**Kick-off: bare chassis for a two-wheel balancing robot**

Hobbyists and teaching labs want to write their own balancing control without first building a drive base. We will sell them the bare chassis: a deck on two coaxial driven wheels, with wheel feedback. Battery, motor bridges, tilt sensor and controller are the customer's. Plan for 3,000 a year.

**Performance**
- Balances with a 1 kg payload whose centre lies up to 100 mm above the deck, and has the torque to catch a 10° lean.
- Reaches 1 m/s on a level floor and turns on the spot.
- Gives 0.3 N·m at each wheel at stall, from 12 V.
- The deck takes 50 N at its middle when someone leans on it.
- Each wheel reports at least 10,000 counts per turn, with direction, on 5 V logic.

**Size and mass**
- No more than 260 mm wide over everything and 90 mm fore and aft.
- No more than 450 g without the customer's equipment.
- At least 15 mm clear of the floor when upright.

**Surroundings**
Dry use on hard floors, carpet and garden paths. No rain.

**What it must fit**
- The customer's equipment bolts to the deck with four M3 screws, 17 mm across by 50 mm along the axle.
- Customers swap wheels, so it must take 1:10 model-car wheels: 12 mm hexagon drive, M4 centre screw.
- Each wheel's drive connects to the controller by one six-way plug of 2 mm pitch, rated 2 A a contact.

**Service and variants**
- One wheel's drive can be changed with hand tools, without undoing the deck or the other drive.
- We expect a version with a wider track later, and it should need as few new parts as possible.

**Design reasoning**

**What the brief asks of each wheel**

- Lean: the payload's centre is about 125 mm above the axle. At 10° it pulls with 9.81 × 0.125 × sin 10° = 0.21 N·m, or 0.11 N·m a wheel.
- Deck: 50 N puts 25 N on each wheel. Balancing with 1 kg puts on about 6 N.

**Decisions**

1. **Two drives end to end on the axle.** Side by side, two 25 mm gearboxes would take 50 mm fore and aft, and each wheel would need a further gear or belt to reach the common axle. End to end, the deck is hardly wider than one gearbox.

2. **A 78 mm tyre.** The leads loop about 17.5 mm below the axle, so 15 mm of floor clearance needs a radius of at least 33 mm. The 90 mm limit caps it at 45. A radius of 39 mm lies between, and suits a 1:10 rim with 54 mm lips.

3. **A 21.3:1 ratio.** 1 m/s on this tyre is 245 rpm. A 370-size brushed motor of 6,000 rpm free and 26 mN·m stalled would have 0.31 × (1 − 245 / 282) = 0.04 N·m a wheel left at that speed, where a 10° lean needs 0.11. One of 8,000 rpm and 36 mN·m has 0.43 × (1 − 245 / 376) = 0.15. The plug's 2 A a contact holds it to 26 mN·m at stall. Speed allows at most 8,000 / 245 = 32.7:1. Torque, at an estimated 56 % efficiency, needs at least 300 / (26 × 0.56) = 20.6:1.

4. **Four small gear steps.** Three steps of about 10:28 at module 0.4 would put a wheel's tips 13.5 mm from the axis, outside a 25 mm gearbox. Meshes of 12:22, 10:22, 10:22 and 10:24 reach 11.5 mm, inside a sleeve of 12 mm inner radius. Three compound gears run on two fixed pins held at both ends. At stall the last two meshes carry about 34 and 65 N. Taken at the tooth tip, the wheels' thinner roots see 34 × 0.9 × 6 / (1.8 × 0.552²) = 335 MPa and 65 × 0.9 × 6 / (4 × 0.570²) = 270 MPa. Steel 42CrMo4 at 50 HRC bears 400 MPa continuously. A stall without the bridge's 2 A limit would raise the two to about 460 and 370, the first too much.

5. **One long bush for the overhung wheel.** The tyre's centre is 28.5 mm from the middle of the bush. A bush 11 mm long sees 25 / (4 × 11) + 6 × 25 × 28.5 / (4 × 11²) = 9.4 MPa at its edge. Greased phosphor bronze bears 25. If the drive stalls as well, the gear teeth's 65 / cos 20° = 69 N adds at most 69 / (4 × 11) + 6 × 69 × 7.8 / (4 × 11²) = 8.2. A 5 mm bush ending at the same place would see about 40 MPa from the wheel alone. The shaft's weakest section is its 3.2 mm clip groove: 25 × 22.9 / 3.22 = 178 MPa, against a yield of 490 for C45 quenched and tempered, as it must be ordered. Turning under 6 N it sees 43 MPa, or about 170 with a notch factor of 4, against about 350 in fatigue.

6. **A flat deck and two angle brackets.** One folded U would save eight screws, but a wider track would need a whole new frame. Here only the plate changes. Its 3.6 mm holes also let each bracket shift 0.3 mm to bring the axles in line. Both are 3 mm aluminium 5052. In 2 mm sheet a countersunk M3 head would leave a land of only 0.3 mm. With 50 N in the middle the plate sees 25 × 97.5 / (28 × 3² / 6) = 58 MPa, against a yield of at least 160.

7. **150 mm of deck, set by changing a motor.** A gearmotor must draw back 12 mm before its shaft leaves the bracket. The two motor shafts' tails are 13.4 mm apart, so either drive comes out past the other.

8. **Flush screws behind the coupler.** The coupler turns 1 mm outside the bracket, and the gearbox screws' heads reach in under its edge. They are therefore countersunk. The brass coupler clamps the 4 mm shaft with two set screws and carries the 12 mm hexagon.

9. **Optical feedback on the motor's tail.** 10,000 counts a wheel turn is 470 a motor turn. A magnetic ring with 11 pulses gives 44. A film disc of 334 lines gives 334 × 4 × 21.3 = 28,500 at the wheel. At 1 m/s it runs at 29 kHz, and the reader takes 40. A wheel spinning free would reach 44.5 and could lose counts, so the customer's controller must hold the wheels to 330 rpm, which is 39 kHz and 1.35 m/s.

10. **Rubber tyres over foam.** Blocks 1.4 mm deep suit carpet and paths. The tyre has no air, so a foam ring stops it folding under load.

**Leads**

Each encoder board is soldered to its motor's tabs. One six-wire lead carries motor current, 5 V and two channels. The contacts take 2 A. Stall would draw about 2.7 A, and reversing at full speed nearly twice that, so the customer's bridge must hold each motor to 2 A. With 0.1 A drawn when free, that leaves 36 × (2 − 0.1) / (2.7 − 0.1) = 26 mN·m at stall. The lead turns under the board, rises behind it and passes round the deck's edge.

**Making, at 3,000 chassis a year**

- Plate and brackets: laser cut, black anodised. The brackets' screw holes are drilled after bending, so the bend's error does not move the axle.
- Gearbox ends: die-cast zinc, with each casting's holes machined in one set-up to keep the gear centres.
- Compound and output gears: metal injection moulded and hardened. Motor pinion: hobbed brass.
- Shaft, pins, bush, coupler, spacers and disc hub: turned. Sleeve: parted from steel tube.
- Rim: injection-moulded ABS, with two slides for the bead grooves. Tyre: moulded natural rubber. Foam ring: sliced from tube.
- Encoder board: FR4, with its parts soldered on.
- Bought: motors, encoder readers, discs, connectors, clips, screws and nuts.

**Assembly**

1. Press the pinion on the motor while its tail can be backed up, then screw on the rear housing.
2. Load bush, pins, shaft, clip, gears and spacers into the front plate. Grease, add the sleeve and the motor, and close with two M2 screws.
3. Solder the board to the tabs while they are open. Fit reader and disc, centre the disc with a feeler gauge and lock its hub.
4. Screw the brackets to the plate. The gearboxes will cover these heads.
5. Raise each gearmotor, slide its shaft out through the bracket and fit two screws.
6. Fit couplers, wheels and centre screws, then tie the leads above the deck.

To change a drive, untie the leads, take off its wheel, coupler and two face screws, then draw it back and down.

**Check against the brief**

| Target | Verdict |
|---|---|
| 10° lean with 1 kg | Torque met: 0.11 N·m needed, 0.31 at stall and 0.15 at 1 m/s; the continuous 0.077 holds about 7°. Balancing through the gear play is to be tested |
| 1 m/s | Met on speed: 1.53 m/s free, and at 1 m/s 0.15 N·m a wheel is left. A 10° lean takes 0.11 of it, and about 0.04 remains for drag. Balancing at this speed is to be tested |
| Turn on the spot | Met: the wheels drive independently |
| 0.3 N·m at stall, 12 V | At the bridge's limit of 2 A, 26 × 21.3 × 0.56 = 310 mN·m. The margin is 3 % and rests on the efficiency: to be tested. If it falls short, the ratio must rise |
| 50 N on the deck | Met: plate 58 MPa of 160, shaft groove 178 of 490, bush 9.4 of 25. At the deck's end one wheel would take 44 N, and the last two rise to 315 and 17 |
| 10,000 counts, 5 V | Met: 28,500, two channels, up to the limit of 330 rpm |
| 260 × 90 mm | Met: 228 × 78 |
| 450 g | Met by estimate: plate 33, brackets 25, gearmotors 176, wheels 140, the rest 19, about 400 g |
| 15 mm clearance | Met: about 21 mm under the leads, 25 under the brackets |
| Deck, wheel and plug interfaces | Met: four M3 holes at 17 × 50 mm; 12 mm hexagon and M4 screw; six ways at 2 mm, 2 A |
| Dry use on floors, carpet and paths | Grip on paths to be tested. Dust stays open: the encoder needs a cover |
| Drive change | Met: it draws back 12 mm where 13.4 is free, and only its own screws come out |
| Wider track | Met: only the plate changes |

**Weak spots**

- Gear play is about 2.5° at the wheel by estimate, and the encoder, on the motor side, cannot see it. If balancing suffers, the teeth must mesh more closely.
- Inside the gearbox, only press fits resist end loads on the wheel: the output gear's against a pull, the bush's against a push. For the bush I estimate 110 N at least, to be tested.
- The encoder is open to dust. A cover must be designed before release; the model has none yet.
- There is no brake. The customer's bridge must short the motors, but only below 275 rpm at the wheel: at 330 a short would drive 2.7 × 330 / 376 = 2.4 A through the 2 A contacts. Above 275 it must slow them under its 2 A limit.
- The limits of 2 A and 330 rpm rest on the customer's bridge and controller. Beyond them the contacts and the third mesh's teeth are overloaded and counts can be lost. The brief's authors have yet to be asked whether customers can be held to both; if not, each drive needs its own current limiter and a faster reader.
- The bracket screws' heads are hidden, so changing the deck means removing both drives.
- The lead is soldered at the motor end, so a damaged one needs an iron.

design.py (build123d, millimetres) builds the pieces and their assembly, and ends with product, the parts list, where each made piece names the folder of its shop programs. Its other words: bodies: what moves as one, the first standing still; joins: how the copies of a body hold; joints: a tree, each at 0 in the pose drawn; couples: gears, screws, belts and cables; rolls: how it runs on the floor; cables: drawn only; order: each copy with the way it comes from, and how far; show: about six seconds of the product at work; along: threaded on before the wire is fixed; carries: the load of its use; yearly: how many are made in a year; spec: the ratings, loads, sizes and flows of such a product; drives: what moves each axis; tools: tool points with their payload; balances: it walks, flies, swims or balances; tolerances: datums, sizes and fits that matter, by piece. Part 1 of 2:

FILE: design.py
"""Two-wheel balancing robot chassis: a plate, two brackets, two 21.3:1 gearmotors with optical encoders, two wheels."""
from functools import cache
from math import acos, asin, atan2, cos, degrees, pi, radians, sin, tan

from build123d import *


# ---- Frame. The axle lies along y; places along it are measured from the middle of the chassis.
TYRE_R = 39
AXLE_Z = TYRE_R
SHEET = 3
PLATE_L, PLATE_W, PLATE_CORNER = 150, 28, 2
DROP = 21.5  # plate's underside to the axle
BOLT_X, BOLT_YS, DECK_Y = 8.5, (49, 63.5), 25
M3_CLEAR, M3_SINK, SUNK_HEAD = 3.4, 6.8, 2.24  # ISO 10642: the head is 2.24 d across
BOLT_HOLE, BOLT_SINK = 3.6, 7.6  # sunk so deep that an M3x8 fills its nut
FLANGE_L = 33
BEND_R = 3  # the least that the sheet bears
BOSS_HOLE = 8  # passes the gearbox's boss and its turning clip
PLATE_Z = AXLE_Z + DROP
FACE_Y = PLATE_L / 2 - SHEET

# ---- Gearbox, with the face of the 25GA standard: two M3 at 17, a 7 boss, a 4 D-shaft
BOX_D, FRONT_T, SLEEVE_L, REAR_T = 25, 4, 12.5, 6.5
SEAM, DRAFT = 0.2, 1
FACE_PITCH, BOSS_D, BOSS_H = 17, 7, 2.5
SLEEVE_WALL, SPIGOT_D, SPIGOT_H, RING_R = 0.5, 23.8, 1, 10.8
REAR_FLOOR, REAR_ROOM_R, CORE_DRAFT, ROOT_R = 2, 11.1, 1.5, 0.35
WHEEL_ROOM, SPIGOT_END = 0.2, 7.2  # the rear housing's wall and spigot give way to the first two wheels
STUD_D, STUD_H, TIE_BOSS_D, FACE_BOSS_D, CENTRE_BOSS_D = 4, 1.2, 4.3, 5.6, 12
TIE_R, TIE_ANGLE, TIE_D, TIE_L, TIE_CLEAR, TIE_SINK, TIE_MOUTH = 9, 82, 2, 20, 2.2, 4.7, 2.8  # M2 closing screws
PIN_BORE, PIN_D, PIN_L = 2, 1.97, 22
SPACER_D, SPACER_BORE = 3, 2.1
BUSH_D, BUSH_L, BUSH_FLANGE_D, BUSH_FLANGE_T, BUSH_RECESS = BOSS_D + 0.03, 11, 9, 1.5, 9.3
BUSH_PROUD = 0.3  # the flange stands over the casting, and alone takes the wheel's pull
GREASE_D, GREASE_L = 4.6, 2  # a pocket of grease in the middle of the bush, where it bears no load
PRESS, END_PLAY, LEAD_IN = 0.02, 0.1, 0.3
SHAFT_BORE, SHAFT_D, SHAFT_OUT, SHAFT_FLAT, FLAT_L = 4, 3.96, 12, 1.5, 8
SEAT_D = 3  # under the output gear
GROOVE_D, GROOVE_W, CLIP_D, CLIP_T = 3.2, 0.65, 7, 0.6  # DIN 6799
REAR_Y = FACE_Y - FRONT_T - SLEEVE_L - REAR_T
# Edge pressure in the bush is 2.3 MPa with the payload, and 9.4 MPa with 50 N on the plate; greased phosphor bronze bears 25
BUSH_Y = FACE_Y + BOSS_H - BUSH_L
ROOM_Y = REAR_Y + REAR_FLOOR + STUD_H
ROOM_L = BUSH_Y + BUSH_PROUD - ROOM_Y
PIN_SEAT_L = FACE_Y - ROOM_Y - ROOM_L

# ---- Gear train: 12:22, 10:22, 10:22 and 10:24 give 21.3:1. At stall the last mesh's roots see under 270 MPa, and bear 400 for good.
MODULE, PRESSURE, SHIFT, BACKLASH, TOOTH_ROOT_R = 0.4, 20, 0.3, 0.03, 0.14
Z_MOTOR, Z_WHEEL, Z_PINION, Z_OUTPUT = 12, 22, 10, 24
WHEEL_W, MOTOR_PINION_W, OUTPUT_W, STAGE = 1.8, 3, 4.2, 2.3
CLUSTER_HUB_D, CLUSTER_HUB_L, LAST_HUB_L = 3.1, 0.3, 0.5  # thrust faces, which keep the teeth off their neighbours
CLUSTER_L = 2 * STAGE - END_PLAY
LAST_CLUSTER_L = ROOM_L - 2 * STAGE - 2 * END_PLAY
SPACER_L, LONG_SPACER_L = STAGE, ROOM_L - 3 * STAGE - END_PLAY
OUTPUT_Y = BUSH_Y - END_PLAY - OUTPUT_W
GROOVE_AT = FACE_Y + BOSS_H + END_PLAY - OUTPUT_Y
SHAFT_L = FACE_Y + SHAFT_OUT - OUTPUT_Y
PIN_R = MODULE * (Z_MOTOR + Z_WHEEL) / 2
PIN_ANGLE = degrees(asin(MODULE * (Z_PINION + Z_WHEEL) / 4 / PIN_R))
WHEEL_TIP_R = MODULE * (Z_WHEEL / 2 + 1 - SHIFT)

# ---- Motor, size 370
CAN_D, CAN_L, CAN_WALL, CAN_EDGE = 24.4, 30.8, 0.7, 0.8
VENT_ANGLE, VENT_AT, VENT = 27, 1.7, (3.7, 1.2)
NOTCH_ANGLE, NOTCH = 36, (7, 1.2)
MOTOR_PITCH, MOTOR_SCREW_ANGLE, MOTOR_SCREW_D, MOTOR_SCREW_L, MOTOR_CLEAR = 17, 117, 2.5, 4, 2.7  # the motor takes 2 of screw at most
NOSE_D, NOSE_H, NOSE_SEAT, COLLAR_D, COLLAR_H = 6.35, 1.7, 6.4, 4, 2
MOTOR_BUSH_D, MOTOR_BUSH_L, MOTOR_BUSH_BORE = 5, 2, 2.03
MAGNET_R, MAGNET_L, MAGNET_AT, MAGNET_ARC = 8.3, 18, 4, 130
CORE_R, SHOE_R, SHOE_ARC, STEM_W, CORE_HUB_R, CORE_L, CORE_AT = 8, 6.9, 95, 2.6, 2.4, 15, 5.5
COIL_FROM, COIL_TO, COIL_T = 2.6, 6, 2
COMMUTATOR_D, COMMUTATOR_L, COMMUTATOR_AT, SEGMENT_GAP = 4.4, 4, 23.5, 0.3
CAP_T, CAP_SKIRT, COVER_T = 2, 6, 0.6
COVER_HOLES = ((10, -22, 1.6), (7, -109, 1))  # pairs, as (radius, angle from the tabs, diameter)
ROTOR_SHAFT_D, NOSE_OUT, TAIL_OUT = 2, 5, 11.5
PINION_BORE, PINION_LEAD_IN = ROTOR_SHAFT_D - PRESS, 0.2
TAB_R, TAB_W, TAB_T, TAB_OUT, STAND_D, STAND_H = 9, 1.6, 0.4, 3.2, 3.2, 0.5
CAN_BORE = CAN_D - 2 * CAN_WALL
CAN_END_Y = REAR_Y - CAN_L
PINION_Y = REAR_Y + NOSE_OUT - MOTOR_PINION_W  # a flat ram leaves it flush with the shaft's end, 0.6 short of the second wheel

# ---- Encoder. Places on the board are seen from its parts side, from the motor's axis.
# The board is centred by its notch on the motor's boss, the fork by two pegs in the board, and the disc by the hub's neck:
# with the rotor's play, the reader lies within 0.1 of the track.
BOARD_T, BOARD_TURN, BOARD_CORNER, BOARD_NOTCH_R = 1.6, 7, 0.6, NOSE_SEAT / 2
BOARD_OUTLINE = [(-7.5, 4), (-7.5, 10.5), (-3.5, 12.5), (15, 12.5), (19.5, 6), (19.5, -14.5), (2, -14.5), (2, -6), (-0.5, -4.5), (-0.5, 0), (-2, 0)]
PAD, PAD_AT = (5, 10), (7.5, 0)  # between cover and board; with the studs at the tabs it makes a three-point seat
TAB_ANGLE, TAB_HOLE, LEG_HOLE, VIA_HOLE, VIA_AT = 121, 1.8, 0.75, 0.3, (0.4, 9.3)
FORK_FROM, FORK_TO, FORK_W, FORK_H = 5, 17, 9, 10.8  # after the HEDS-9730's outline
SLOT_AT, SLOT_W, SLOT_TO = 3.9, 1.7, 11.8
EAR_FROM, EAR_SPAN, EAR_T, EAR_HOLE_AT = 10, 19.6, 2, (13.3, 7.3)
PEG_D, PEG_L, PEG_HOLE, PEGS = 1.95, 1.2, 2, [(9, -3.2), (9, 3.2)]
BACK_AT, BACK_T, BACK_W, BACK_TOP = 1.4, 0.3, 7, 10
LEG, LEG_PITCH, LEG_XS, LEG_TOPS, LEG_BEND, LEG_TAIL = 0.45, 1.7, (18, 16.5), (8.3, 4.3), 0.4, 1
DISC_D, DISC_BORE, DISC_T = 22, 5, 0.2
HUB_D, HUB_L, HUB_NECK_D, HUB_NECK_L, HUB_BORE = 9, 3.6, 4.98, 1.5, 2.02
HUB_SCREW_D, HUB_SCREW_L, HUB_SCREW_ANGLE = 2, 3, -90
WAYS, WAY_PITCH, BOARD_PLUG_AT = 6, 2, (12, -12)
BOARD_PLUG, PLUG = (12.4, 2.8, 4.5), (13.8, 4.5, 6.85)  # a board-in housing, whose crimped tails are soldered; JST PHR-6 at the free end
WIRE_D = 1.1
BOARD_Y = CAN_END_Y - STAND_H
PARTS_Y = BOARD_Y - BOARD_T
DISC_Y = PARTS_Y - SLOT_AT - (SLOT_W + DISC_T) / 2
TAB_TURN = 180 - TAB_ANGLE - BOARD_TURN
LEGS = [(LEG_XS[k % 2], (k - 1.5) * LEG_PITCH) for k in range(4)]
WAY_XS = [(k - (WAYS - 1) / 2) * WAY_PITCH for k in range(WAYS)]
TAILS = [(BOARD_PLUG_AT[0] + x, BOARD_PLUG_AT[1]) for x in WAY_XS]

# ---- Coupler, for the 12 mm model-car hexagon
HEX_AF, COUPLER_L, HEX_L, COUPLER_D, COUPLER_GAP = 12, 18, 7, 11.5, 1
FLUTES, FLUTE_DEPTH, FLUTE_L = 24, 0.25, 10  # straight knurl on the neck
SET_AT, SET_D, SET_LS, SET_ANGLES = 4, 3, (4, 3), (0, 90)  # on the flat and on the round, both sunk
COUPLER_EDGE, WHEEL_SCREW_D, WHEEL_SCREW_L = 0.5, 4, 10
COUPLER_Y = PLATE_L / 2 + COUPLER_GAP

# ---- Rim, 1:10 model-car size; heights are measured from its inner face
RIM_W, LIP_R, BEAD_R = 26, 27, 25
LIP_T, BEAD_W, RIB_T, RIB_R, GROOVE_R = 2, 2.6, 1.2, 26.5, 0.5
BARREL_R, MOUTH_R, STEP_R, STEP_H = 23.3, 25, 24, 1
SOCKET_FROM, HEX_DEPTH, HEX_FIT, HEX_BOSS_AF = 4.5, 5, 12.15, 15
WEB_T, SCREW_HOLE, RECESS_R, NAVE_R, NAVE_H, NAVE_BACK_R = 2.5, 4.2, 4.7, 6.6, 14.2, 9
SPOKES, SPOKE_ROOT_W, SPOKE_TIP_W, SPOKE_DRAFT = 10, 2, 3.8, 0.75
SPOKE_FRONT = [(NAVE_R, NAVE_H), (15, 21.8), (23, RIM_W)]
SPOKE_BACK = [(NAVE_BACK_R, 8), (15, 14), (BARREL_R, 18.5)]
HEX_FLOOR = SOCKET_FROM + HEX_DEPTH
RIM_Y = COUPLER_Y + COUPLER_L - HEX_FLOOR
WHEEL_Y = RIM_Y + RIM_W / 2

# ---- Tyre: half sections as (radius, distance from the middle plane)
TREAD_DEPTH, TYRE_W = 1.4, 32.5
TYRE_WALL = 2.2
CASING_R = TYRE_R - TREAD_DEPTH
BEAD_OUT = RIM_W / 2 - LIP_T
BEAD_IN = BEAD_OUT - BEAD_W + 0.1
CROWN, SHOULDER = (36.5, 10.2), (29.3, TYRE_W / 2)
TREAD_LINE = [(TYRE_R, 0), (38.7, 5), (37.8, 10.2), (35.6, 14.1), (32, 16.6)]
WALL_FOOT = (LIP_R + 0.1, RIM_W / 2)
BARS, TYRE_TURNS = 24, (16, 21)
# Blocks as (along the tread, across it): each bar is a centre block and a shoulder block, wide and narrow in turn
CENTRE_BLOCK = [(-2.6, 0.5), (2.8, 0.5), (-1, 6.8), (-4.2, 4.3)]
WIDE_BLOCK = [(-4.8, 5.3), (-1.6, 7.9), (-2.9, 15), (-7.2, 12.3)]
NARROW_BLOCK = [(-4.8, 5.3), (-1.7, 7.7), (-4.1, 14.7), (-6.8, 13)]
SIDE_LUG, SIDE_LUG_H = [(29.6, -7.4), (30.6, -2), (35.4, -3.8), (35.4, -5.4)], 0.3
FOAM_BORE, FOAM_D, FOAM_W = 2 * BEAD_R, 69, 14

UP = (Align.CENTER, Align.CENTER, Align.MIN)
DOWN = (Align.CENTER, Align.CENTER, Align.MAX)


def polar(r, angle):
    return r * cos(radians(angle)), r * sin(radians(angle))


def pair(r, angle):
    return [polar(r, angle), polar(r, angle + 180)]


PIN_A, PIN_B = polar(PIN_R, PIN_ANGLE), polar(PIN_R, -PIN_ANGLE)
FACE_HOLES = pair(FACE_PITCH / 2, 0)
TIES = pair(TIE_R, TIE_ANGLE)
MOTOR_HOLES = pair(MOTOR_PITCH / 2, MOTOR_SCREW_ANGLE)
TABS = pair(TAB_R, TAB_ANGLE)
BRACKET_BOLTS = [(x, y) for y in BOLT_YS for x in (-BOLT_X, BOLT_X)]
PLATE_BOLTS = [(x, s * y) for s in (-1, 1) for x, y in BRACKET_BOLTS]
DECK_HOLES = [(x, y) for y in (-DECK_Y, DECK_Y) for x in (-BOLT_X, BOLT_X)]


def section(points):
    """A half section (radius, height), to be revolved about z."""
    with BuildSketch(Plane.XZ) as half:
        with BuildLine():
            Polyline(*points, close=True)
        make_face()
    return half.sketch


def gear_outline(teeth, shift):
    """Involute teeth with rounded roots, the first on +x."""
    pitch_r, alpha = MODULE * teeth / 2, radians(PRESSURE)
    base_r, tip_r, root_r = pitch_r * cos(alpha), pitch_r + MODULE * (1 + shift), pitch_r - MODULE * (1.25 - shift)
    half = (MODULE * (pi / 2 + 2 * shift * tan(alpha)) - BACKLASH) / (2 * pitch_r) + tan(alpha) - alpha

    def flank(r):
        roll = acos(min(base_r / r, 1))
        return degrees(half - tan(roll) + roll)

    radii = (root_r, pitch_r + MODULE * shift / 2, tip_r)
    with BuildSketch() as outline:
        with BuildLine():
            for k in range(teeth):
                at, step = k * 360 / teeth, 360 / teeth
                ThreePointArc(*[polar(r, at - flank(r)) for r in radii])
                ThreePointArc(*[polar(tip_r, at + s * flank(tip_r)) for s in (-1, 0, 1)])
                ThreePointArc(*[polar(r, at + flank(r)) for r in radii[::-1]])
                ThreePointArc(polar(root_r, at + flank(root_r)), polar(root_r, at + step / 2), polar(root_r, at + step - flank(root_r)))
        make_face()
        fillet([v for v in outline.vertices() if Vector(v).length < base_r], TOOTH_ROOT_R)
    return outline.sketch


def meshed(centre, teeth, turn, other_centre, other_teeth):
    """The angle at which the other gear's teeth lie in this one's gaps."""
    line = degrees(atan2(other_centre[1] - centre[1], other_centre[0] - centre[0]))
    return line + 180 + 180 / other_teeth - (turn - line) * teeth / other_teeth


# ---------------------------------------------------------------- frame
def make_plate():
    with BuildPart() as plate:
        with BuildSketch():
            RectangleRounded(PLATE_W, PLATE_L, PLATE_CORNER)
            for places, d in ((PLATE_BOLTS, BOLT_HOLE), (DECK_HOLES, M3_CLEAR)):
                with Locations(*places):
                    Circle(d / 2, mode=Mode.SUBTRACT)
        extrude(amount=SHEET)
    return plate.part


def make_bracket():
    """Its origin is the top of the flange, in the plane of the leg's outer face."""
    foot = -DROP - PLATE_W / 2
    with BuildPart() as bracket:
        with BuildSketch(Plane.YZ) as angle:
            Polygon((-FLANGE_L, 0), (-FLANGE_L, -SHEET), (-SHEET, -SHEET), (-SHEET, foot), (0, foot), (0, 0), align=None)
            fillet(angle.vertices().sort_by_distance((0, 0, 0))[1], BEND_R)
            fillet(angle.vertices().sort_by_distance((0, 0, 0))[0], BEND_R + SHEET)
        extrude(amount=PLATE_W / 2, both=True)
        with BuildSketch(Plane.XZ):
            with Locations((0, -DROP)):
                Rectangle(PLATE_W, PLATE_W / 2, align=(Align.CENTER, Align.MAX))
                Circle(PLATE_W / 2, mode=Mode.SUBTRACT)
        extrude(amount=SHEET, mode=Mode.SUBTRACT)
        fillet(bracket.edges().filter_by(Axis.Z).group_by(Axis.Y)[0], PLATE_CORNER / 2)
        with Locations(*[Pos(x, y - PLATE_L / 2, -SHEET) * Rot(180, 0, 0) for x, y in BRACKET_BOLTS]):
            CounterSinkHole(M3_CLEAR / 2, BOLT_SINK / 2, SHEET, 90)
        with Locations(Plane((0, 0, -DROP), x_dir=(1, 0, 0), z_dir=(0, 1, 0))):
            Hole(BOSS_HOLE / 2, SHEET)
            with Locations(*FACE_HOLES):
                CounterSinkHole(M3_CLEAR / 2, M3_SINK / 2, SHEET, 90)
    return bracket.part


# ---------------------------------------------------------------- gearbox
def cast_front_plate(core_d):
    """The casting: its face is z = 0, the gear room lies below."""
    r, depth, rise = BOX_D / 2, FRONT_T + SPIGOT_H, PIN_SEAT_L - FRONT_T
    lean = tan(radians(CORE_DRAFT))
    with BuildPart() as casting:
        revolve(section([(0, 0), (r - 2 * SEAM, 0), (r - FRONT_T * tan(radians(DRAFT)), -2 * SEAM), (r, SEAM - FRONT_T), (r - SEAM, -FRONT_T), (0, -FRONT_T)]), Axis.Z)
        revolve(section([(RING_R, -FRONT_T), (SPIGOT_D / 2, -FRONT_T), (SPIGOT_D / 2, LEAD_IN - depth), (SPIGOT_D / 2 - LEAD_IN, -depth), (RING_R, -depth)]), Axis.Z)
        with BuildSketch(Plane.XY.offset(-FRONT_T)):  # lands for the screws
            Rectangle(2 * RING_R, FACE_BOSS_D)
            Rectangle(2 * RING_R + LEAD_IN, STUD_D, rotation=TIE_ANGLE)
        extrude(amount=-SPIGOT_H)
        for places, d in (([(0, 0)], CENTRE_BOSS_D), ((PIN_A, PIN_B), STUD_D)):  # bosses of the bush and the pins
            with Locations(*[(*at, -FRONT_T) for at in places]):
                Cone(d / 2, d / 2 + rise * lean, rise, align=DOWN)
        fillet(casting.edges().filter_by(GeomType.CIRCLE).filter_by_position(Axis.Z, -depth, -FRONT_T).filter_by(lambda edge: edge.radius < CENTRE_BOSS_D * 0.6), ROOT_R)
        floor = BUSH_FLANGE_T - BUSH_PROUD - PIN_SEAT_L
        revolve(section([(0, 0), (core_d / 2, 0), (core_d / 2 - floor * lean, floor), (BUSH_RECESS / 2, floor), (BUSH_RECESS / 2 + 0.1, -PIN_SEAT_L), (0, -PIN_SEAT_L)]),
                Axis.Z, mode=Mode.SUBTRACT)
    return casting.part


def make_front_plate():
    with BuildPart() as plate:
        add(cast_front_plate(BOSS_D - 1))
        Hole(BOSS_D / 2)
        with Locations(*FACE_HOLES):
            Hole(3 / 2)  # M3
        with Locations(PIN_A, PIN_B):
            CounterSinkHole(PIN_BORE / 2, PIN_BORE / 2 + LEAD_IN, counter_sink_angle=90)
        with Locations(*TIES):
            CounterSinkHole(TIE_CLEAR / 2, TIE_SINK / 2, counter_sink_angle=90)
    return plate.part


def cast_rear_housing(core_d):
    """The casting: a cup that stands on the motor's face, z = 0."""
    r, top = BOX_D / 2, REAR_T + SPIGOT_H
    rise, lean = top - REAR_FLOOR, tan(radians(DRAFT))
    with BuildPart() as casting:
        revolve(section([(core_d / 2, 0), (r - 2 * SEAM, 0), (r - REAR_T * lean, 2 * SEAM), (r, REAR_T - SEAM), (r - SEAM, REAR_T), (SPIGOT_D / 2, REAR_T),
                         (SPIGOT_D / 2, top - LEAD_IN), (SPIGOT_D / 2 - LEAD_IN, top), (core_d / 2 + top * lean, top)]), Axis.Z)
        with Locations((SPIGOT_END, 0, REAR_T)):
            Box(r, BOX_D, SPIGOT_H, align=(Align.MIN, Align.CENTER, Align.MIN), mode=Mode.SUBTRACT)
        with BuildSketch(Plane.XY.offset(REAR_FLOOR)) as room:  # wider at the wheels, and narrower at the closing screws' bosses
            Circle(REAR_ROOM_R)
            with Locations(PIN_A, PIN_B):
                Circle(WHEEL_TIP_R + WHEEL_ROOM)
            with PolarLocations(REAR_ROOM_R, 2, TIE_ANGLE):
                SlotCenterToCenter(2 * (REAR_ROOM_R - TIE_R), TIE_BOSS_D, mode=Mode.SUBTRACT)
            fillet([v for v in room.vertices() if abs(Vector(v).length - REAR_ROOM_R) < END_PLAY and v.X > -TIE_R], 2 * ROOT_R)
        extrude(amount=rise, taper=-DRAFT, mode=Mode.SUBTRACT)
        with Locations(*[(*at, REAR_FLOOR) for at in (PIN_A, PIN_B)]):
            Cone(STUD_D / 2 + STUD_H * tan(radians(CORE_DRAFT)), STUD_D / 2, STUD_H, align=UP)
        fillet(casting.faces().filter_by(Plane.XY).sort_by(Axis.Z)[1].edges().filter_by(lambda edge: edge.position_at(0).length > NOSE_SEAT * 0.7), ROOT_R)
    return casting.part


def make_rear_housing():
    with BuildPart() as housing:
        add(cast_rear_housing(NOSE_SEAT - 1))
        Hole(NOSE_SEAT / 2)
        with Locations(*MOTOR_HOLES):
            Hole(MOTOR_CLEAR / 2)
        with Locations(*[(*at, REAR_T + SPIGOT_H) for at in TIES]):  # the mouth leads the screw into its thread
            CounterSinkHole(TIE_D / 2, TIE_MOUTH / 2, counter_sink_angle=90)
        with Locations(*[(*at, REAR_FLOOR + STUD_H) for at in (PIN_A, PIN_B)]):
            CounterSinkHole(PIN_BORE / 2, PIN_BORE / 2 + LEAD_IN, counter_sink_angle=90)
    return housing.part


def tube(outside, bore, length):
    with BuildPart() as piece:
        with BuildSketch():
            Circle(outside / 2)
            Circle(bore / 2, mode=Mode.SUBTRACT)
        extrude(amount=length)
    return piece.part


def make_sleeve():
    return tube(BOX_D, BOX_D - 2 * SLEEVE_WALL, SLEEVE_L)


def make_gear_spacer():
    return tube(SPACER_D, SPACER_BORE, SPACER_L)


def make_long_spacer():
    return tube(SPACER_D, SPACER_BORE, LONG_SPACER_L)


def make_gear_pin():
    """It goes through the front plate thin end first, and its thick end is pressed in flush with the face."""
    r, seat, step = PIN_D / 2, (PIN_BORE + PRESS) / 2, PIN_L - PIN_SEAT_L
    with BuildPart() as pin:
        revolve(section([(0, 0), (r - LEAD_IN, 0), (r, LEAD_IN), (r, step), (seat, step + LEAD_IN), (seat, PIN_L - LEAD_IN), (seat - LEAD_IN, PIN_L), (0, PIN_L)]), Axis.Z)
    return pin.part


def make_output_bush():
    with BuildPart() as bush:
        revolve(section([(0, 0), (BUSH_FLANGE_D / 2, 0), (BUSH_FLANGE_D / 2, BUSH_FLANGE_T), (BUSH_D / 2, BUSH_FLANGE_T),
                         (BUSH_D / 2, BUSH_L - LEAD_IN), (BUSH_D / 2 - LEAD_IN, BUSH_L), (0, BUSH_L)]), Axis.Z)
        with Locations(Rot(180, 0, 0)):
            CounterSinkHole(SHAFT_BORE / 2, SHAFT_BORE / 2 + SEAM, counter_sink_angle=90)
        with Locations((0, 0, BUSH_L / 2)):
            Cylinder(GREASE_D / 2, GREASE_L, mode=Mode.SUBTRACT)
    return bush.part


def make_output_shaft():
    r, seat = SHAFT_D / 2, (SEAT_D + PRESS) / 2
    with BuildPart() as shaft:
        revolve(section([(0, 0), (seat - LEAD_IN, 0), (seat, LEAD_IN), (seat, OUTPUT_W), (r, OUTPUT_W),
                         (r, GROOVE_AT), (GROOVE_D / 2, GROOVE_AT), (GROOVE_D / 2, GROOVE_AT + GROOVE_W), (r, GROOVE_AT + GROOVE_W),
                         (r, SHAFT_L - LEAD_IN), (r - LEAD_IN, SHAFT_L), (0, SHAFT_L)]), Axis.Z)
        with Locations((SHAFT_FLAT, 0, SHAFT_L)):
            Box(r, SHAFT_D, FLAT_L, align=(Align.MIN, Align.CENTER, Align.MAX), mode=Mode.SUBTRACT)
    return shaft.part


def make_motor_pinion():
    with BuildPart() as pinion:
        extrude(gear_outline(Z_MOTOR, SHIFT), MOTOR_PINION_W)
        with Locations(Rot(180, 0, 0)):
            CounterSinkHole(PINION_BORE / 2, PINION_BORE / 2 + PINION_LEAD_IN, counter_sink_angle=90)
    return pinion.part


def cluster(length, hub_length):
    """Wheel, pinion and thrust hub in one."""
    with BuildPart() as gear:
        extrude(gear_outline(Z_WHEEL, -SHIFT), WHEEL_W)
        extrude(gear_outline(Z_PINION, SHIFT), length - hub_length)
        Cylinder(CLUSTER_HUB_D / 2, length, align=UP)
        Hole(PIN_BORE / 2)
    return gear.part


def make_cluster_gear():
    return cluster(CLUSTER_L, CLUSTER_HUB_L)


def make_last_cluster():
    return cluster(LAST_CLUSTER_L, LAST_HUB_L)


def make_output_gear():
    with BuildPart() as gear:
        extrude(gear_outline(Z_OUTPUT, -SHIFT), OUTPUT_W)
        Hole(SEAT_D / 2)
    return gear.part


# ---------------------------------------------------------------- motor: its face is z = 0, its body lies below
def make_motor_can():
    with BuildPart() as can:
        Cylinder(CAN_D / 2, CAN_L, align=DOWN)
        fillet(can.edges().sort_by(Axis.Z)[-1], CAN_EDGE)
        Cylinder(NOSE_D / 2, NOSE_H, align=UP)
        with Locations((0, 0, -CAN_WALL)):
            Cylinder(CAN_BORE / 2, CAN_L, align=DOWN, mode=Mode.SUBTRACT)
            Cylinder(MOTOR_BUSH_D / 2, MOTOR_BUSH_L, align=UP, mode=Mode.SUBTRACT)
        Hole(MOTOR_BUSH_D / 2 - 1)
        with Locations(*MOTOR_HOLES):
            Cylinder(COLLAR_D / 2, COLLAR_H, align=DOWN)
            Hole(MOTOR_SCREW_D / 2, 2 * COLLAR_H)
        for angle, at, (along, wide) in ((VENT_ANGLE, VENT_AT, VENT), (NOTCH_ANGLE, CAN_L - NOTCH[1] / 2, NOTCH)):
            with Locations((0, 0, -at)), PolarLocations(CAN_BORE / 2, 2, angle):
                Box(3 * CAN_WALL, along, wide, mode=Mode.SUBTRACT)
    return can.part


def make_motor_magnet():
    with BuildPart() as magnet:
        revolve(section([(MAGNET_R, 0), (CAN_BORE / 2, 0), (CAN_BORE / 2, -MAGNET_L), (MAGNET_R, -MAGNET_L)]), Axis.Z, MAGNET_ARC)
    return magnet.part


def make_motor_bush():
    return tube(MOTOR_BUSH_D, MOTOR_BUSH_BORE, MOTOR_BUSH_L)


def make_motor_cap():
    """Brush carrier; z = 0 is the rear face of the motor, and the tabs lie on x."""
    with BuildPart() as cap:
        with Locations((0, 0, COVER_T)):
            Cylinder(CAN_BORE / 2, CAP_SKIRT, align=UP)
        with Locations((0, 0, COVER_T + CAP_T)):
            Cylinder(CAN_BORE / 2 - 1, CAP_SKIRT, align=UP, mode=Mode.SUBTRACT)
        Hole(MOTOR_BUSH_D / 2)
        with Locations(*[(*at, -STAND_H) for at in pair(TAB_R, 0)]):
            Cylinder(STAND_D / 2, STAND_H + COVER_T, align=UP)
            Box(TAB_T, TAB_W, CAP_SKIRT, align=UP, mode=Mode.SUBTRACT)
    return cap.part


def make_motor_cover():
    with BuildPart() as cover:
        Cylinder(CAN_BORE / 2, COVER_T, align=UP)
        Cylinder(NOSE_D / 2, NOSE_H, align=DOWN)
        with Locations((0, 0, COVER_T)):
            Cylinder(MOTOR_BUSH_D / 2, MOTOR_BUSH_L - LEAD_IN, align=DOWN, mode=Mode.SUBTRACT)
        Hole(MOTOR_BUSH_D / 2 - 1)
        with Locations(*pair(TAB_R, 0)):
            Hole(STAND_D / 2)
        for r, angle, d in COVER_HOLES:
            with Locations(*pair(r, angle)):
                Hole(d / 2)
    return cover.part


def make_motor_brush():
    """Solder tab, spring leaf and carbon."""
    at = CAN_L - COMMUTATOR_AT - COMMUTATOR_L / 2
    with BuildPart() as brush:
        with Locations((TAB_R, 0, -TAB_OUT)):
            Box(TAB_T, TAB_W, TAB_OUT + at + TAB_W / 2, align=UP)
        with BuildSketch(Plane.XY.offset(at)):
            with BuildLine():
                Polyline((TAB_R, 0), (TAB_R, COMMUTATOR_D), (0, COMMUTATOR_D))
            trace(line_width=TAB_T / 2)
            with Locations((0, COMMUTATOR_D / 2)):
                Rectangle(TAB_W, COMMUTATOR_D / 2, align=(Align.CENTER, Align.MIN))
        extrude(amount=TAB_W / 2, both=True)
    return brush.part


def make_rotor():
    """Shaft, thrust collars and the three-pole core."""
    tail, front, rear = -CAN_L - TAIL_OUT, -CAN_WALL - END_PLAY, -CAN_L + COVER_T + LEAD_IN + END_PLAY
    with BuildPart() as rotor:
        for d, low, high in ((ROTOR_SHAFT_D, tail, NOSE_OUT), (COMMUTATOR_D - 1, rear, front)):
            with Locations((0, 0, low)):
                Cylinder(d / 2, high - low, align=UP)
        chamfer([rotor.edges().sort_by(Axis.Z)[k] for k in (0, -1)], SEAM)
        with BuildSketch(Plane.XY.offset(-CORE_AT)):
            Circle(CORE_R)
            Circle(SHOE_R, mode=Mode.SUBTRACT)
            with PolarLocations(SHOE_R, 3, 60):
                Rectangle(CORE_R, 2 * SHOE_R * sin(radians(60 - SHOE_ARC / 2)), mode=Mode.SUBTRACT)
            with PolarLocations(0, 3):
                Rectangle(SHOE_R, STEM_W, align=(Align.MIN, Align.CENTER))
            Circle(CORE_HUB_R)
        extrude(amount=-CORE_L)
    return rotor.part


def make_rotor_coil():
    with BuildPart() as coil:
        with BuildSketch(Plane.YZ.offset(COIL_FROM)):
            RectangleRounded(STEM_W + 2 * COIL_T, CORE_L + 2 * COIL_T, COIL_T)
            Rectangle(STEM_W, CORE_L, mode=Mode.SUBTRACT)
        extrude(amount=COIL_TO - COIL_FROM)
    return coil.part


def make_commutator():
    with BuildPart() as commutator:
        add(tube(COMMUTATOR_D, COMMUTATOR_D - 1, COMMUTATOR_L))
        with PolarLocations(COMMUTATOR_D / 2, 3):
            Box(2 * SEGMENT_GAP, SEGMENT_GAP, COMMUTATOR_L, align=UP, mode=Mode.SUBTRACT)
    return commutator.part


# ---------------------------------------------------------------- encoder
def board_outline():
    with BuildSketch() as outline:
        Polygon(*BOARD_OUTLINE[::-1], align=None)
        Circle(BOARD_NOTCH_R, mode=Mode.SUBTRACT)
        fillet(outline.vertices(), BOARD_CORNER)
    return outline.sketch


def make_encoder_board():
    with BuildPart() as board:
        extrude(board_outline(), BOARD_T)
        for places, d in ((TABS, TAB_HOLE), (LEGS + TAILS, LEG_HOLE), (PEGS, PEG_HOLE), ([VIA_AT], VIA_HOLE)):
            with Locations(*places):
                Hole(d / 2)
    return board.part


def make_board_pad():
    with BuildPart() as pad:
        with BuildSketch():
            RectangleRounded(*PAD, BOARD_CORNER)
        extrude(amount=STAND_H)
    return pad.part


def make_fork():
    """It stands on the board, z = 0; the motor's axis is z."""
    low = (Align.MIN, Align.CENTER, Align.MIN)
    with BuildPart() as fork:
        with Locations((FORK_FROM, 0)):
            Box(FORK_TO - FORK_FROM, FORK_W, FORK_H, align=low)
        chamfer(fork.edges().group_by(Axis.Z)[-1], LEAD_IN)
        with BuildSketch() as ears:
            Polygon((EAR_FROM, -EAR_SPAN / 2), (FORK_TO - 1, -EAR_SPAN / 2), (FORK_TO, -FORK_W / 2), (FORK_TO, FORK_W / 2),
                    (FORK_TO - 1, EAR_SPAN / 2), (EAR_FROM, EAR_SPAN / 2), align=None)
            fillet([v for v in ears.vertices() if abs(v.Y) > FORK_W], EAR_T * 0.75)
            with Locations(EAR_HOLE_AT, (EAR_HOLE_AT[0], -EAR_HOLE_AT[1])):
                SlotOverall(3.2, 2.2, mode=Mode.SUBTRACT)
        extrude(amount=EAR_T)
        with Locations((0, 0, SLOT_AT)):
            Box(SLOT_TO, FORK_W, SLOT_W, align=low, mode=Mode.SUBTRACT)
        with Locations((FORK_FROM, 0, FORK_H - 1)):  # emitter's window
            Box(5, 2, 1, align=low, mode=Mode.SUBTRACT)
        with Locations((FORK_TO - BACK_AT, 0)):  # recess of the lead frame
            Box(BACK_AT, BACK_W, BACK_TOP, align=low, mode=Mode.SUBTRACT)
        with Locations(*PEGS):
            Cylinder(PEG_D / 2, PEG_L, align=DOWN)
        chamfer(fork.edges().group_by(Axis.Z)[0], LEAD_IN)
    return fork.part


def make_fork_back():
    """The moulded lead frame, which holds the four legs apart."""
    with BuildPart() as back:
        with Locations((FORK_TO - BACK_AT, 0, LEG_TOPS[1] - 2 * LEG)):
            Box(BACK_T, BACK_W, BACK_TOP - LEG_TOPS[1] + 2 * LEG, align=(Align.MIN, Align.CENTER, Align.MIN))
    return back.part


def fork_leg(x, top):
    """It leaves the lead frame, and is bent down through the board."""
    with BuildPart() as leg:
        with BuildSketch(Plane.XZ):
            with BuildLine():
                FilletPolyline((FORK_TO - BACK_AT + BACK_T, top), (x, top), (x, -BOARD_T - LEG_TAIL), radius=LEG_BEND)
            trace(line_width=LEG)
        extrude(amount=LEG / 2, both=True)
    return leg.part


def make_long_leg():
    return fork_leg(LEG_XS[0], LEG_TOPS[0])


def make_short_leg():
    return fork_leg(LEG_XS[1], LEG_TOPS[1])


def make_code_disc():
    return tube(DISC_D, DISC_BORE, DISC_T)


def make_disc_hub():
    """The disc lies on z = 0, round the neck."""
    r, neck, bore = HUB_D / 2, HUB_NECK_D / 2, HUB_BORE / 2
    with BuildPart() as hub:
        revolve(section([(bore, -HUB_L), (r, -HUB_L), (r, 0), (neck, 0), (neck, HUB_NECK_L - LEAD_IN), (neck - LEAD_IN, HUB_NECK_L),
                         (bore + LEAD_IN, HUB_NECK_L), (bore, HUB_NECK_L - LEAD_IN)]), Axis.Z)
        with Locations(Rot(0, 0, HUB_SCREW_ANGLE) * Pos(0, 0, -HUB_L / 2)):
            Cylinder(HUB_SCREW_D / 2, HUB_D, rotation=(0, 90, 0), align=UP, mode=Mode.SUBTRACT)  # M2
    return hub.part


def make_board_plug():
    """It stands on the board, z = 0, with the tails of its six crimp contacts below; the wires leave at the top."""
    length, width, height = BOARD_PLUG
    with BuildPart() as plug:
        Box(length, width, height, align=UP)
        fillet(plug.edges().filter_by(Axis.Z), LEAD_IN)
        with Locations(*[(x, 0, height) for x in WAY_XS]):
            Box(WIRE_D + 4 * END_PLAY, width - 1, height - 1, align=DOWN, mode=Mode.SUBTRACT)
        with Locations(*[(x, 0) for x in WAY_XS]):
            Box(LEG, LEG, BOARD_T + LEG_TAIL, align=DOWN)
    return plug.part


def make_lead_plug():
    """The wires enter at z = 0."""
    length, width, height = PLUG
    with BuildPart() as plug:
        Box(length, width, 1.2, align=UP)
        Box(length - 1, width - 1.2, height, align=UP)
        with Locations(*[(x, width / 2, 0) for x in (WAY_XS[1], WAY_XS[-2])]):  # keys
            Box(0.8, 0.7, height - 1, align=(Align.CENTER, Align.MAX, Align.MIN))
        with Locations(*[(x, 0, 0) for x in WAY_XS]):
            Box(0.8, 0.8, height, align=UP, mode=Mode.SUBTRACT)
            Box(WIRE_D + 2 * END_PLAY, 2, height - 1, align=UP, mode=Mode.SUBTRACT)
    return plug.part


# ---------------------------------------------------------------- wheel
def make_coupler():
    r, edge, corner = COUPLER_D / 2, COUPLER_EDGE, HEX_AF / 2 / cos(pi / 6)
    neck, bore = COUPLER_L - HEX_L, SHAFT_BORE / 2
    with BuildPart() as coupler:
        with BuildSketch():
            RegularPolygon(corner, 6)
        extrude(amount=COUPLER_L)
        revolve(section([(bore + LEAD_IN, 0), (r - edge, 0), (r, edge), (r, neck), (corner + 1, neck), (corner + 1, COUPLER_L - 2),
                         (corner - 1, COUPLER_L), (bore + LEAD_IN, COUPLER_L), (bore, COUPLER_L - LEAD_IN), (bore, LEAD_IN)]), Axis.Z, mode=Mode.INTERSECT)
        with BuildSketch():
            with PolarLocations(r - FLUTE_DEPTH, FLUTES, 180 / FLUTES):
                Polygon((0, 0), (2 * FLUTE_DEPTH, -3 * FLUTE_DEPTH), (2 * FLUTE_DEPTH, 3 * FLUTE_DEPTH), align=None)
        extrude(amount=FLUTE_L, mode=Mode.SUBTRACT)
        with Locations((0, 0, SET_AT)), PolarLocations(0, 2, SET_ANGLES[0], 2 * SET_ANGLES[1]):
            Cylinder(SET_D / 2, COUPLER_D, rotation=(0, 90, 0), align=UP, mode=Mode.SUBTRACT)  # M3
    return coupler.part


def make_rim():
    lean = 0.1
    groove = [(LIP_R, LIP_T - lean), (BEAD_R, LIP_T), (BEAD_R, LIP_T + BEAD_W), (RIB_R, LIP_T + BEAD_W + lean),
              (RIB_R, LIP_T + BEAD_W + RIB_T), (BEAD_R, LIP_T + BEAD_W + RIB_T + lean)]
    top = HEX_FLOOR + WEB_T
    with BuildPart() as rim:
        # One spoke: a drafted wedge, trimmed to the dish
        with BuildSketch(Plane.XY.offset(SPOKE_BACK[0][1] - 1)):
            Polygon((NAVE_R - 1, -SPOKE_ROOT_W / 2), (MOUTH_R + 1, -SPOKE_TIP_W / 2), (MOUTH_R + 1, SPOKE_TIP_W / 2), (NAVE_R - 1, SPOKE_ROOT_W / 2), align=None)
        extrude(amount=RIM_W, taper=SPOKE_DRAFT)
        with BuildSketch(Plane.XZ):
            with BuildLine():
                ThreePointArc(*SPOKE_FRONT)
                Polyline(SPOKE_FRONT[-1], (MOUTH_R + 1, RIM_W), (MOUTH_R + 1, RIM_W - STEP_H), (STEP_R, RIM_W - LIP_T), (STEP_R, SPOKE_BACK[-1][1]), SPOKE_BACK[-1])
                ThreePointArc(*SPOKE_BACK)
                Polyline(SPOKE_BACK[0], (NAVE_R, HEX_FLOOR + 1), SPOKE_FRONT[0])
            make_face()
        revolve(axis=Axis.Z, mode=Mode.INTERSECT)
        spoke = rim.part
        with PolarLocations(0, SPOKES):
            add(spoke)
        # Barrel, with a stepped lip outside and a groove for each bead
        with BuildSketch(Plane.XZ) as barrel:
            Polygon((MOUTH_R, 0), (LIP_R - LEAD_IN, 0), (LIP_R, LEAD_IN), *groove, *[(r, RIM_W - z) for r, z in groove[::-1]],
                    (LIP_R, RIM_W - LEAD_IN), (LIP_R - LEAD_IN, RIM_W), (MOUTH_R, RIM_W), (MOUTH_R - 0.4, RIM_W - STEP_H), (STEP_R, RIM_W - STEP_H),
                    (BARREL_R + 0.1, RIM_W - 2.5), SPOKE_BACK[-1], (BARREL_R + 0.3, LIP_T), align=None)
            fillet([v for v in barrel.vertices() if STEP_R + lean < v.X < BEAD_R + lean and LEAD_IN < v.Y < RIM_W - LEAD_IN], GROOVE_R)
        revolve(axis=Axis.Z)
        # Nave, with the screw's recess and the hexagon socket
        revolve(section([(SCREW_HOLE / 2, SPOKE_BACK[0][1]), SPOKE_BACK[0], (NAVE_BACK_R - 0.3, HEX_FLOOR + 0.5), (NAVE_R + 0.3, top), (NAVE_R, NAVE_H),
                         (RECESS_R + 0.2, NAVE_H), (RECESS_R, top), (SCREW_HOLE / 2, top)]), Axis.Z)
        with BuildSketch(Plane.XY.offset(SPOKE_BACK[0][1])):
            RegularPolygon(HEX_BOSS_AF / 2, 6, major_radius=False)
        extrude(amount=SOCKET_FROM - SPOKE_BACK[0][1], taper=DRAFT)
        with BuildSketch(Plane.XY.offset(HEX_FLOOR)):
            RegularPolygon(HEX_FIT / 2, 6, major_radius=False)
        extrude(amount=-HEX_DEPTH, taper=-DRAFT / 2, mode=Mode.SUBTRACT)
        chamfer(rim.faces().filter_by(Plane.XY).sort_by(Axis.Z)[1].inner_wires()[0].edges(), LEAD_IN)
    return rim.part


@cache
def tyre_cavity():
    """Half section of the room inside the tyre."""
    with BuildSketch(Plane.XZ) as room:
        with BuildLine():
            crown, shoulder = (CROWN[0] - TYRE_WALL, CROWN[1] - TYRE_WALL / 4), (SHOULDER[0] + 0.5, SHOULDER[1] - TYRE_WALL)
            top = TangentArc((CASING_R - TYRE_WALL, 0), crown, tangent=(0, 1))
            TangentArc(crown, shoulder, tangent=top % 1)
            Polyline(shoulder, (LIP_R + TYRE_WALL, BEAD_IN + TYRE_WALL), (LIP_R, BEAD_IN), (BEAD_R, BEAD_IN), (BEAD_R, 0), (CASING_R - TYRE_WALL, 0))
        make_face()
    return room.sketch


def tyre_body(crown_r, crown, shoulder):
    """One half of the tyre, solid, inside a tread line."""
    with BuildPart() as body:
        with BuildSketch(Plane.XZ):
            with BuildLine():
                top = TangentArc((crown_r, 0), crown, tangent=(0, 1))
                side = TangentArc(crown, shoulder, tangent=top % 1)
                TangentArc(shoulder, WALL_FOOT, tangent=side % 1)
                Polyline(WALL_FOOT, (WALL_FOOT[0], BEAD_OUT), (BEAD_R, BEAD_OUT), (BEAD_R, 0), (crown_r, 0))
            make_face()
        revolve(axis=Axis.Z)
    return body.part


def tread_skin():
    """What lies under the tops of the blocks, in one half of the tyre."""
    with BuildPart() as skin:
        with BuildSketch(Plane.XZ):
            with BuildLine():
                Spline(*TREAD_LINE, tangents=((0, 1), (-1, 0.3)))
                Polyline(TREAD_LINE[-1], (TREAD_LINE[-1][0], 0), TREAD_LINE[0])
            make_face()
        revolve(axis=Axis.Z)
    return skin.part.rotate(Axis.Z, 180)


@cache
def tyre_outside():
    """The tyre, still solid; z = 0 is its middle plane."""
    pitch = 360 / BARS
    with BuildPart() as blocks:
        for turn, shoulder in ((0, WIDE_BLOCK), (pitch, NARROW_BLOCK)):
            with BuildSketch(Plane.YZ.rotated((0, 0, turn)).offset(SHOULDER[0] + 2)):
                Polygon(*CENTRE_BLOCK, align=None)
                Polygon(*shoulder, align=None)
            extrude(amount=TYRE_R - SHOULDER[0])
        add(tread_skin(), mode=Mode.INTERSECT)
    with BuildPart() as lug:
        with BuildSketch(Plane.XY.offset(CROWN[1] + 1)):
            Polygon(*SIDE_LUG[::-1], align=None)
        extrude(amount=TYRE_W / 2)
        add(tyre_body(CASING_R + SIDE_LUG_H, (CROWN[0] + SIDE_LUG_H, CROWN[1]), (SHOULDER[0], SHOULDER[1] + SIDE_LUG_H)), mode=Mode.INTERSECT)
    with BuildPart() as tyre:
        add(tyre_body(CASING_R, CROWN, SHOULDER))
        for raised in (blocks, lug):
            with PolarLocations(0, BARS // 2):
                add(raised.part)
        mirror(about=Plane.XY)
    return tyre.part


def make_tyre():
    with BuildPart() as tyre:
        add(tyre_outside())
        revolve([tyre_cavity(), tyre_cavity().mirror(Plane.XY)], Axis.Z, mode=Mode.SUBTRACT)
    return tyre.part


def make_foam_ring():
    return tube(FOAM_D, FOAM_BORE, FOAM_W)


# ---------------------------------------------------------------- standard parts
def shank(d, length, start=0):
    tip = 0.12 * d
    return [(d / 2, start), (d / 2, tip - length), (d / 2 - tip, -length), (0, -length)]


def hex_key(af, top, depth):
    with BuildPart() as key:
        with BuildSketch(Plane.XY.offset(top)):
            RegularPolygon(af / 2, 6, major_radius=False)
        extrude(amount=-depth)
    return key.part


def make_pan_screw(d, length, head_d, head_h):
    with BuildPart() as screw:
        revolve(section([(0, head_h), (head_d / 2, head_h), (head_d / 2, 0), *shank(d, length)]), Axis.Z)
        fillet(screw.edges().sort_by(Axis.Z)[-1], 0.58 * head_h)
        for turn in (0, 90):
            with BuildSketch(Plane.XZ.rotated((0, 0, turn))):
                Polygon((-d / 2, head_h), (-d / 8, head_h / 4), (d / 8, head_h / 4), (d / 2, head_h), align=None)
            extrude(amount=d / 10, both=True, mode=Mode.SUBTRACT)
    return screw.part


def make_sunk_screw(d, length, af):
    head_r = SUNK_HEAD * d / 2
    with BuildPart() as screw:
        revolve(section([(0, 0), (head_r, 0), *shank(d, length, d / 2 - head_r)]), Axis.Z)
        add(hex_key(af, 0, 0.37 * d), mode=Mode.SUBTRACT)
    return screw.part


def make_cap_screw(d, length, head_d, af):
    with BuildPart() as screw:
        revolve(section([(0, d), (head_d / 2 - d / 10, d), (head_d / 2, 0.9 * d), (head_d / 2, 0), *shank(d, length)]), Axis.Z)
        add(hex_key(af, d, 0.55 * d), mode=Mode.SUBTRACT)
    return screw.part


def make_set_screw(d, length, af):
    with BuildPart() as screw:
        revolve(section([(0, 0), *shank(d, length)]), Axis.Z)
        add(hex_key(af, 0, d / 2), mode=Mode.SUBTRACT)
    return screw.part


def make_nut(d=3, af=5.5, height=2.4):
    with BuildPart() as nut:
        add(hex_key(af, height, height))
        revolve(section([(d / 2, 0), (af / 2, 0), (af / 2 + 1, 0.8), (af / 2 + 1, height - 0.8), (af / 2, height), (d / 2, height)]), Axis.Z, mode=Mode.INTERSECT)
    return nut.part


def make_clip():
    with BuildPart() as clip:
        with BuildSketch():
            Circle(CLIP_D / 2)
            Circle(GROOVE_D / 2, mode=Mode.SUBTRACT)
            Polygon((0, -1.2), (CLIP_D / 2, -1.5), (CLIP_D / 2, 1.5), (0, 1.2), align=None, mode=Mode.SUBTRACT)
        extrude(amount=CLIP_T)
    return clip.part


# ---------------------------------------------------------------- places
SIDES = {"near": Rot(0, 0, 180), "far": Rot(0, 0, 0)}  # the same drive, turned end for end


def outward(y, *spots, turn=0):
    """Places on both drives, the near one first: z points to the wheel, y up."""
    frame = Location(Plane((0, y, AXLE_Z), x_dir=(-1, 0, 0), z_dir=(0, 1, 0)))
    spots = [s if isinstance(s, Location) else Pos(*s) for s in spots or [(0, 0)]]
    return [side * frame * spot * Rot(0, 0, turn) for side in SIDES.values() for spot in spots]


def on_board(y, at=(0, 0)):
    """Places on both encoder boards: z points to the middle of the chassis."""
    return [side * Pos(0, y, AXLE_Z) * Rot(90, 0, 0) * Rot(0, 0, BOARD_TURN) * Pos(*at) for side in SIDES.values()]


def sunk(sink, d):
    """How far a countersunk head lies under the surface."""
    return (sink - SUNK_HEAD * d) / 2


def spun(count, start=0):
    return [Rot(0, 0, start + k * 360 / count) for k in range(count)]


THIRD_TURN = meshed((0, 0), Z_OUTPUT, 0, PIN_A, Z_PINION)
SECOND_TURN = meshed(PIN_A, Z_WHEEL, THIRD_TURN, PIN_B, Z_PINION)
FIRST_TURN = meshed(PIN_B, Z_WHEEL, SECOND_TURN, PIN_A, Z_PINION)
MOTOR_TURN = meshed(PIN_A, Z_WHEEL, FIRST_TURN, (0, 0), Z_MOTOR)
CLUSTERS = [Pos(*at, END_PLAY + k * STAGE) * Rot(0, 0, turn) for k, (at, turn) in enumerate(((PIN_A, FIRST_TURN), (PIN_B, SECOND_TURN), (PIN_A, THIRD_TURN)))]
ON_FLAT, ON_ROUND = [Rot(0, 0, angle) * Pos(tip + length, 0, SET_AT) * Rot(0, 90, 0) for angle, length, tip in zip(SET_ANGLES, SET_LS, (SHAFT_FLAT, SHAFT_D / 2))]
ON_TAIL = Rot(0, 0, HUB_SCREW_ANGLE) * Pos(ROTOR_SHAFT_D / 2 + HUB_SCREW_L, 0, -HUB_L / 2) * Rot(0, 90, 0)
BOARD_PLUGS = on_board(PARTS_Y, BOARD_PLUG_AT)
BOLTS = [side * Pos(x, y, PLATE_Z) for side in SIDES.values() for x, y in BRACKET_BOLTS]

# ---- Leads: six wires side by side. A station is a point and the step from one wire to the next.
WIRES = {"motor +": "#f2c21b", "motor -": "#f07a28", "5 V": "#d8262c", "channel A": "#14a57c", "channel B": "#f4f4f4", "ground": "#161616"}
WIRE_BEND = 3.2 * WIRE_D  # the loop round the board's edge is as tight as the wire bears
RISE = [((19, 22, 34), (1.3, -0.3, 0)), ((21.5, 22, 44), (1, -0.7, 0)), ((20, 19, 55), (0.3, -1.1, 0)), ((15, 15.5, 65), (0, -1.2, 0))]

KNOTS = {
    "near": [((-12, -11, 72), (-0.6, 1, 0)), ((-11, -5, 79), (-1.1, 0.2, -0.3)), ((-14, -6, 88), (-0.9, 0.5, -0.5)), ((-14, -14, 91), (-0.7, 0, -0.9)),
             ((-7, -17, 86), (-0.5, -0.3, -1)), ((1, -11, 81), (0.2, -0.6, -1)), ((2, -2, 79), (0.6, -0.1, -1)), ((-1, 6, 80), (0.5, 0.4, -1)),
             ((-8, 7, 82), (-0.1, 0.9, -0.7)), ((-11, 2, 78), (-0.7, 0.8, -0.4)), ((-6, -2, 76), (-0.3, 0.4, -1)), ((-1, -6, 82), (0.7, 0.7, -0.6)),
             ((2, -16, 90), (0.9, 0, -0.9))],
    "far": [((7, 11, 70), (0.5, -1.1, 0)), ((-3, 5, 69), (0.5, -1, 0)), ((-12, 0, 74), (-0.3, -1.1, 0.3)), ((-17, -5, 86), (-0.6, -0.8, -0.6)),
            ((-17, -16, 90), (-0.6, -0.2, -1)), ((-7, -20, 83), (-0.5, -0.3, -1)), ((3, -13, 77), (0.2, -0.6, -1)), ((5, -2, 75), (0.6, -0.1, -1)),
            ((1, 9, 77), (0.5, 0.4, -1)), ((-8, 10, 83), (-0.1, 0.9, -0.7)), ((-13, 4, 82), (-0.7, 0.8, -0.4)), ((-9, 0, 77), (-0.6, 0.5, -0.9)),
            ((-3, 0, 81), (0.5, 0.3, -1)), ((-4, -5, 90), (1.1, -0.4, -0.1)), ((-5, -14, 96), (1.3, -0.1, -0.3))]}
LEAD_PLUGS = {"near": Plane((7, -29, 100), x_dir=(4, -1, -5), z_dir=(2, -7, 3)), "far": Plane((-6, -22, 100), x_dir=(9, 1, -3), z_dir=(2, -9, 3))}


def wire(name, way):
    """Out of the board's plug, down round the board's edge, up behind it, round the plate's edge and through the knot."""
    k = way - (WAYS - 1) / 2
    plug = BOARD_PLUGS[list(SIDES).index(name)] * Pos(k * WAY_PITCH, 0, BOARD_PLUG[2])
    turn = [((0, 0, 0), (0, -1, 1)), ((0, -1.7 * WIRE_BEND, -0.8 * WIRE_BEND), (0, 0, -1)), ((0, -0.7 * WIRE_BEND, -2.2 * WIRE_BEND), (0.3 - k / 10, 1, -0.3))]
    start = [Axis(at, heading).located(plug) for at, heading in turn]
    end = LEAD_PLUGS[name]
    points = [start[-1].position, *[(SIDES[name] * Pos(Vector(at) + Vector(step) * k)).position for at, step in RISE],
              *[Vector(at) + Vector(step) * k for at, step in KNOTS[name]], end.origin + end.x_dir * k * WAY_PITCH]
    middle = [Axis(b, (c - b).normalized() + (b - a).normalized()) for a, b, c in zip(points, points[1:], points[2:])]
    return [["frame", list(a.position), list(a.direction)] for a in (*start, *middle, Axis(points[-1], end.z_dir))]


if __name__ == "__main__":
    plate, bracket, nut = make_plate(), make_bracket(), make_nut()
    bolt, face_screw = make_sunk_screw(3, 8, 2), make_sunk_screw(3, 8, 2)
    front_plate, rear_housing, sleeve, spacer, long_spacer = make_front_plate(), make_rear_housing(), make_sleeve(), make_gear_spacer(), make_long_spacer()
    bush, shaft, clip, pin = make_output_bush(), make_output_shaft(), make_clip(), make_gear_pin()
    pinion, cluster_gear, last_cluster, output_gear = make_motor_pinion(), make_cluster_gear(), make_last_cluster(), make_output_gear()
    tie, motor_screw = make_sunk_screw(TIE_D, TIE_L, 1.3), make_cap_screw(MOTOR_SCREW_D, MOTOR_SCREW_L, 4.5, 2)
    can, magnet, motor_bush, cap, cover, brush = make_motor_can(), make_motor_magnet(), make_motor_bush(), make_motor_cap(), make_motor_cover(), make_motor_brush()
    rotor, coil, commutator = make_rotor(), make_rotor_coil(), make_commutator()
    board, pad, disc, hub = make_encoder_board(), make_board_pad(), make_code_disc(), make_disc_hub()
    fork, fork_back, long_leg, short_leg = make_fork(), make_fork_back(), make_long_leg(), make_short_leg()
    board_plug, lead_plug = make_board_plug(), make_lead_plug()
    coupler, wheel_screw = make_coupler(), make_pan_screw(WHEEL_SCREW_D, WHEEL_SCREW_L, 7, 2.6)
    set_screw, short_set_screw = make_set_screw(SET_D, SET_LS[0], 1.5), make_set_screw(SET_D, SET_LS[1], 1.5)
    hub_screw = make_set_screw(HUB_SCREW_D, HUB_SCREW_L, 0.9)
    rim, tyre, foam = make_rim(), make_tyre(), make_foam_ring()
    assembly = Compound(children=[
        Pos(0, 0, PLATE_Z) * plate,  # Plate-1
        *[side * Pos(0, PLATE_L / 2, PLATE_Z) * bracket for side in SIDES.values()],  # Bracket
        *[at * Pos(0, 0, sunk(BOLT_SINK, 3) - SHEET) * Rot(180, 0, 0) * bolt for at in BOLTS],  # Bracket screw
        *[at * Pos(0, 0, SHEET) * nut for at in BOLTS],  # Nut
        *[at * face_screw for at in outward(PLATE_L / 2 - sunk(M3_SINK, 3), *FACE_HOLES)],  # Face screw
        *[at * front_plate for at in outward(FACE_Y)],  # Front plate
        *[at * sleeve for at in outward(REAR_Y + REAR_T)],  # Sleeve
        *[at * rear_housing for at in outward(REAR_Y)],  # Rear housing
        *[at * tie for at in outward(FACE_Y - sunk(TIE_SINK, TIE_D), *TIES)],  # Closing screw
        *[at * motor_screw for at in outward(REAR_Y + REAR_FLOOR, *MOTOR_HOLES)],  # Motor screw
        *[at * pin for at in outward(FACE_Y - PIN_L, PIN_A, PIN_B)],  # Gear pin
        *[at * spacer for at in outward(ROOM_Y, PIN_B)],  # Gear spacer
        *[at * long_spacer for at in outward(ROOM_Y + ROOM_L - LONG_SPACER_L, PIN_B)],  # Long spacer
        *[at * cluster_gear for at in outward(ROOM_Y, *CLUSTERS[:2])],  # Cluster gear
        *[at * last_cluster for at in outward(ROOM_Y, CLUSTERS[2])],  # Last cluster
        *[at * pinion for at in outward(PINION_Y, turn=MOTOR_TURN)],  # Motor pinion
        *[at * output_gear for at in outward(OUTPUT_Y)],  # Output gear
        *[at * shaft for at in outward(OUTPUT_Y)],  # Output shaft
        *[at * bush for at in outward(BUSH_Y)],  # Output bush
        *[at * clip for at in outward(OUTPUT_Y + GROOVE_AT + GROOVE_W - CLIP_T)],  # Clip
        *[at * can for at in outward(REAR_Y)],  # Motor can
        *[at * magnet for at in outward(REAR_Y - MAGNET_AT, *spun(2, TAB_TURN - MAGNET_ARC / 2))],  # Motor magnet
        *[at * motor_bush for at in outward(REAR_Y, (0, 0, -CAN_WALL), (0, 0, COVER_T + LEAD_IN - CAN_L - MOTOR_BUSH_L))],  # Motor bush
        *[at * cap for at in outward(CAN_END_Y, turn=TAB_TURN)],  # Motor cap
        *[at * cover for at in outward(CAN_END_Y, turn=TAB_TURN)],  # Motor cover
        *[at * brush for at in outward(CAN_END_Y, *spun(2, TAB_TURN))],  # Motor brush
        *[at * rotor for at in outward(REAR_Y)],  # Rotor
        *[at * coil for at in outward(REAR_Y - CORE_AT - CORE_L / 2, *spun(3))],  # Rotor coil
        *[at * commutator for at in outward(REAR_Y - COMMUTATOR_AT - COMMUTATOR_L)],  # Commutator
        *[at * pad for at in on_board(CAN_END_Y, PAD_AT)],  # Board pad
        *[at * board for at in on_board(BOARD_Y)],  # Encoder board
        *[at * fork for at in on_board(PARTS_Y)],  # Fork
        *[at * fork_back for at in on_board(PARTS_Y)],  # Fork back
        *[at * Pos(0, y) * long_leg for at in on_board(PARTS_Y) for _, y in LEGS[::2]],  # Long leg
        *[at * Pos(0, y) * short_leg for at in on_board(PARTS_Y) for _, y in LEGS[1::2]],  # Short leg
        *[at * board_plug for at in BOARD_PLUGS],  # Board plug
        *[Location(at) * lead_plug for at in LEAD_PLUGS.values()],  # Lead plug
        *[at * hub for at in outward(DISC_Y)],  # Disc hub
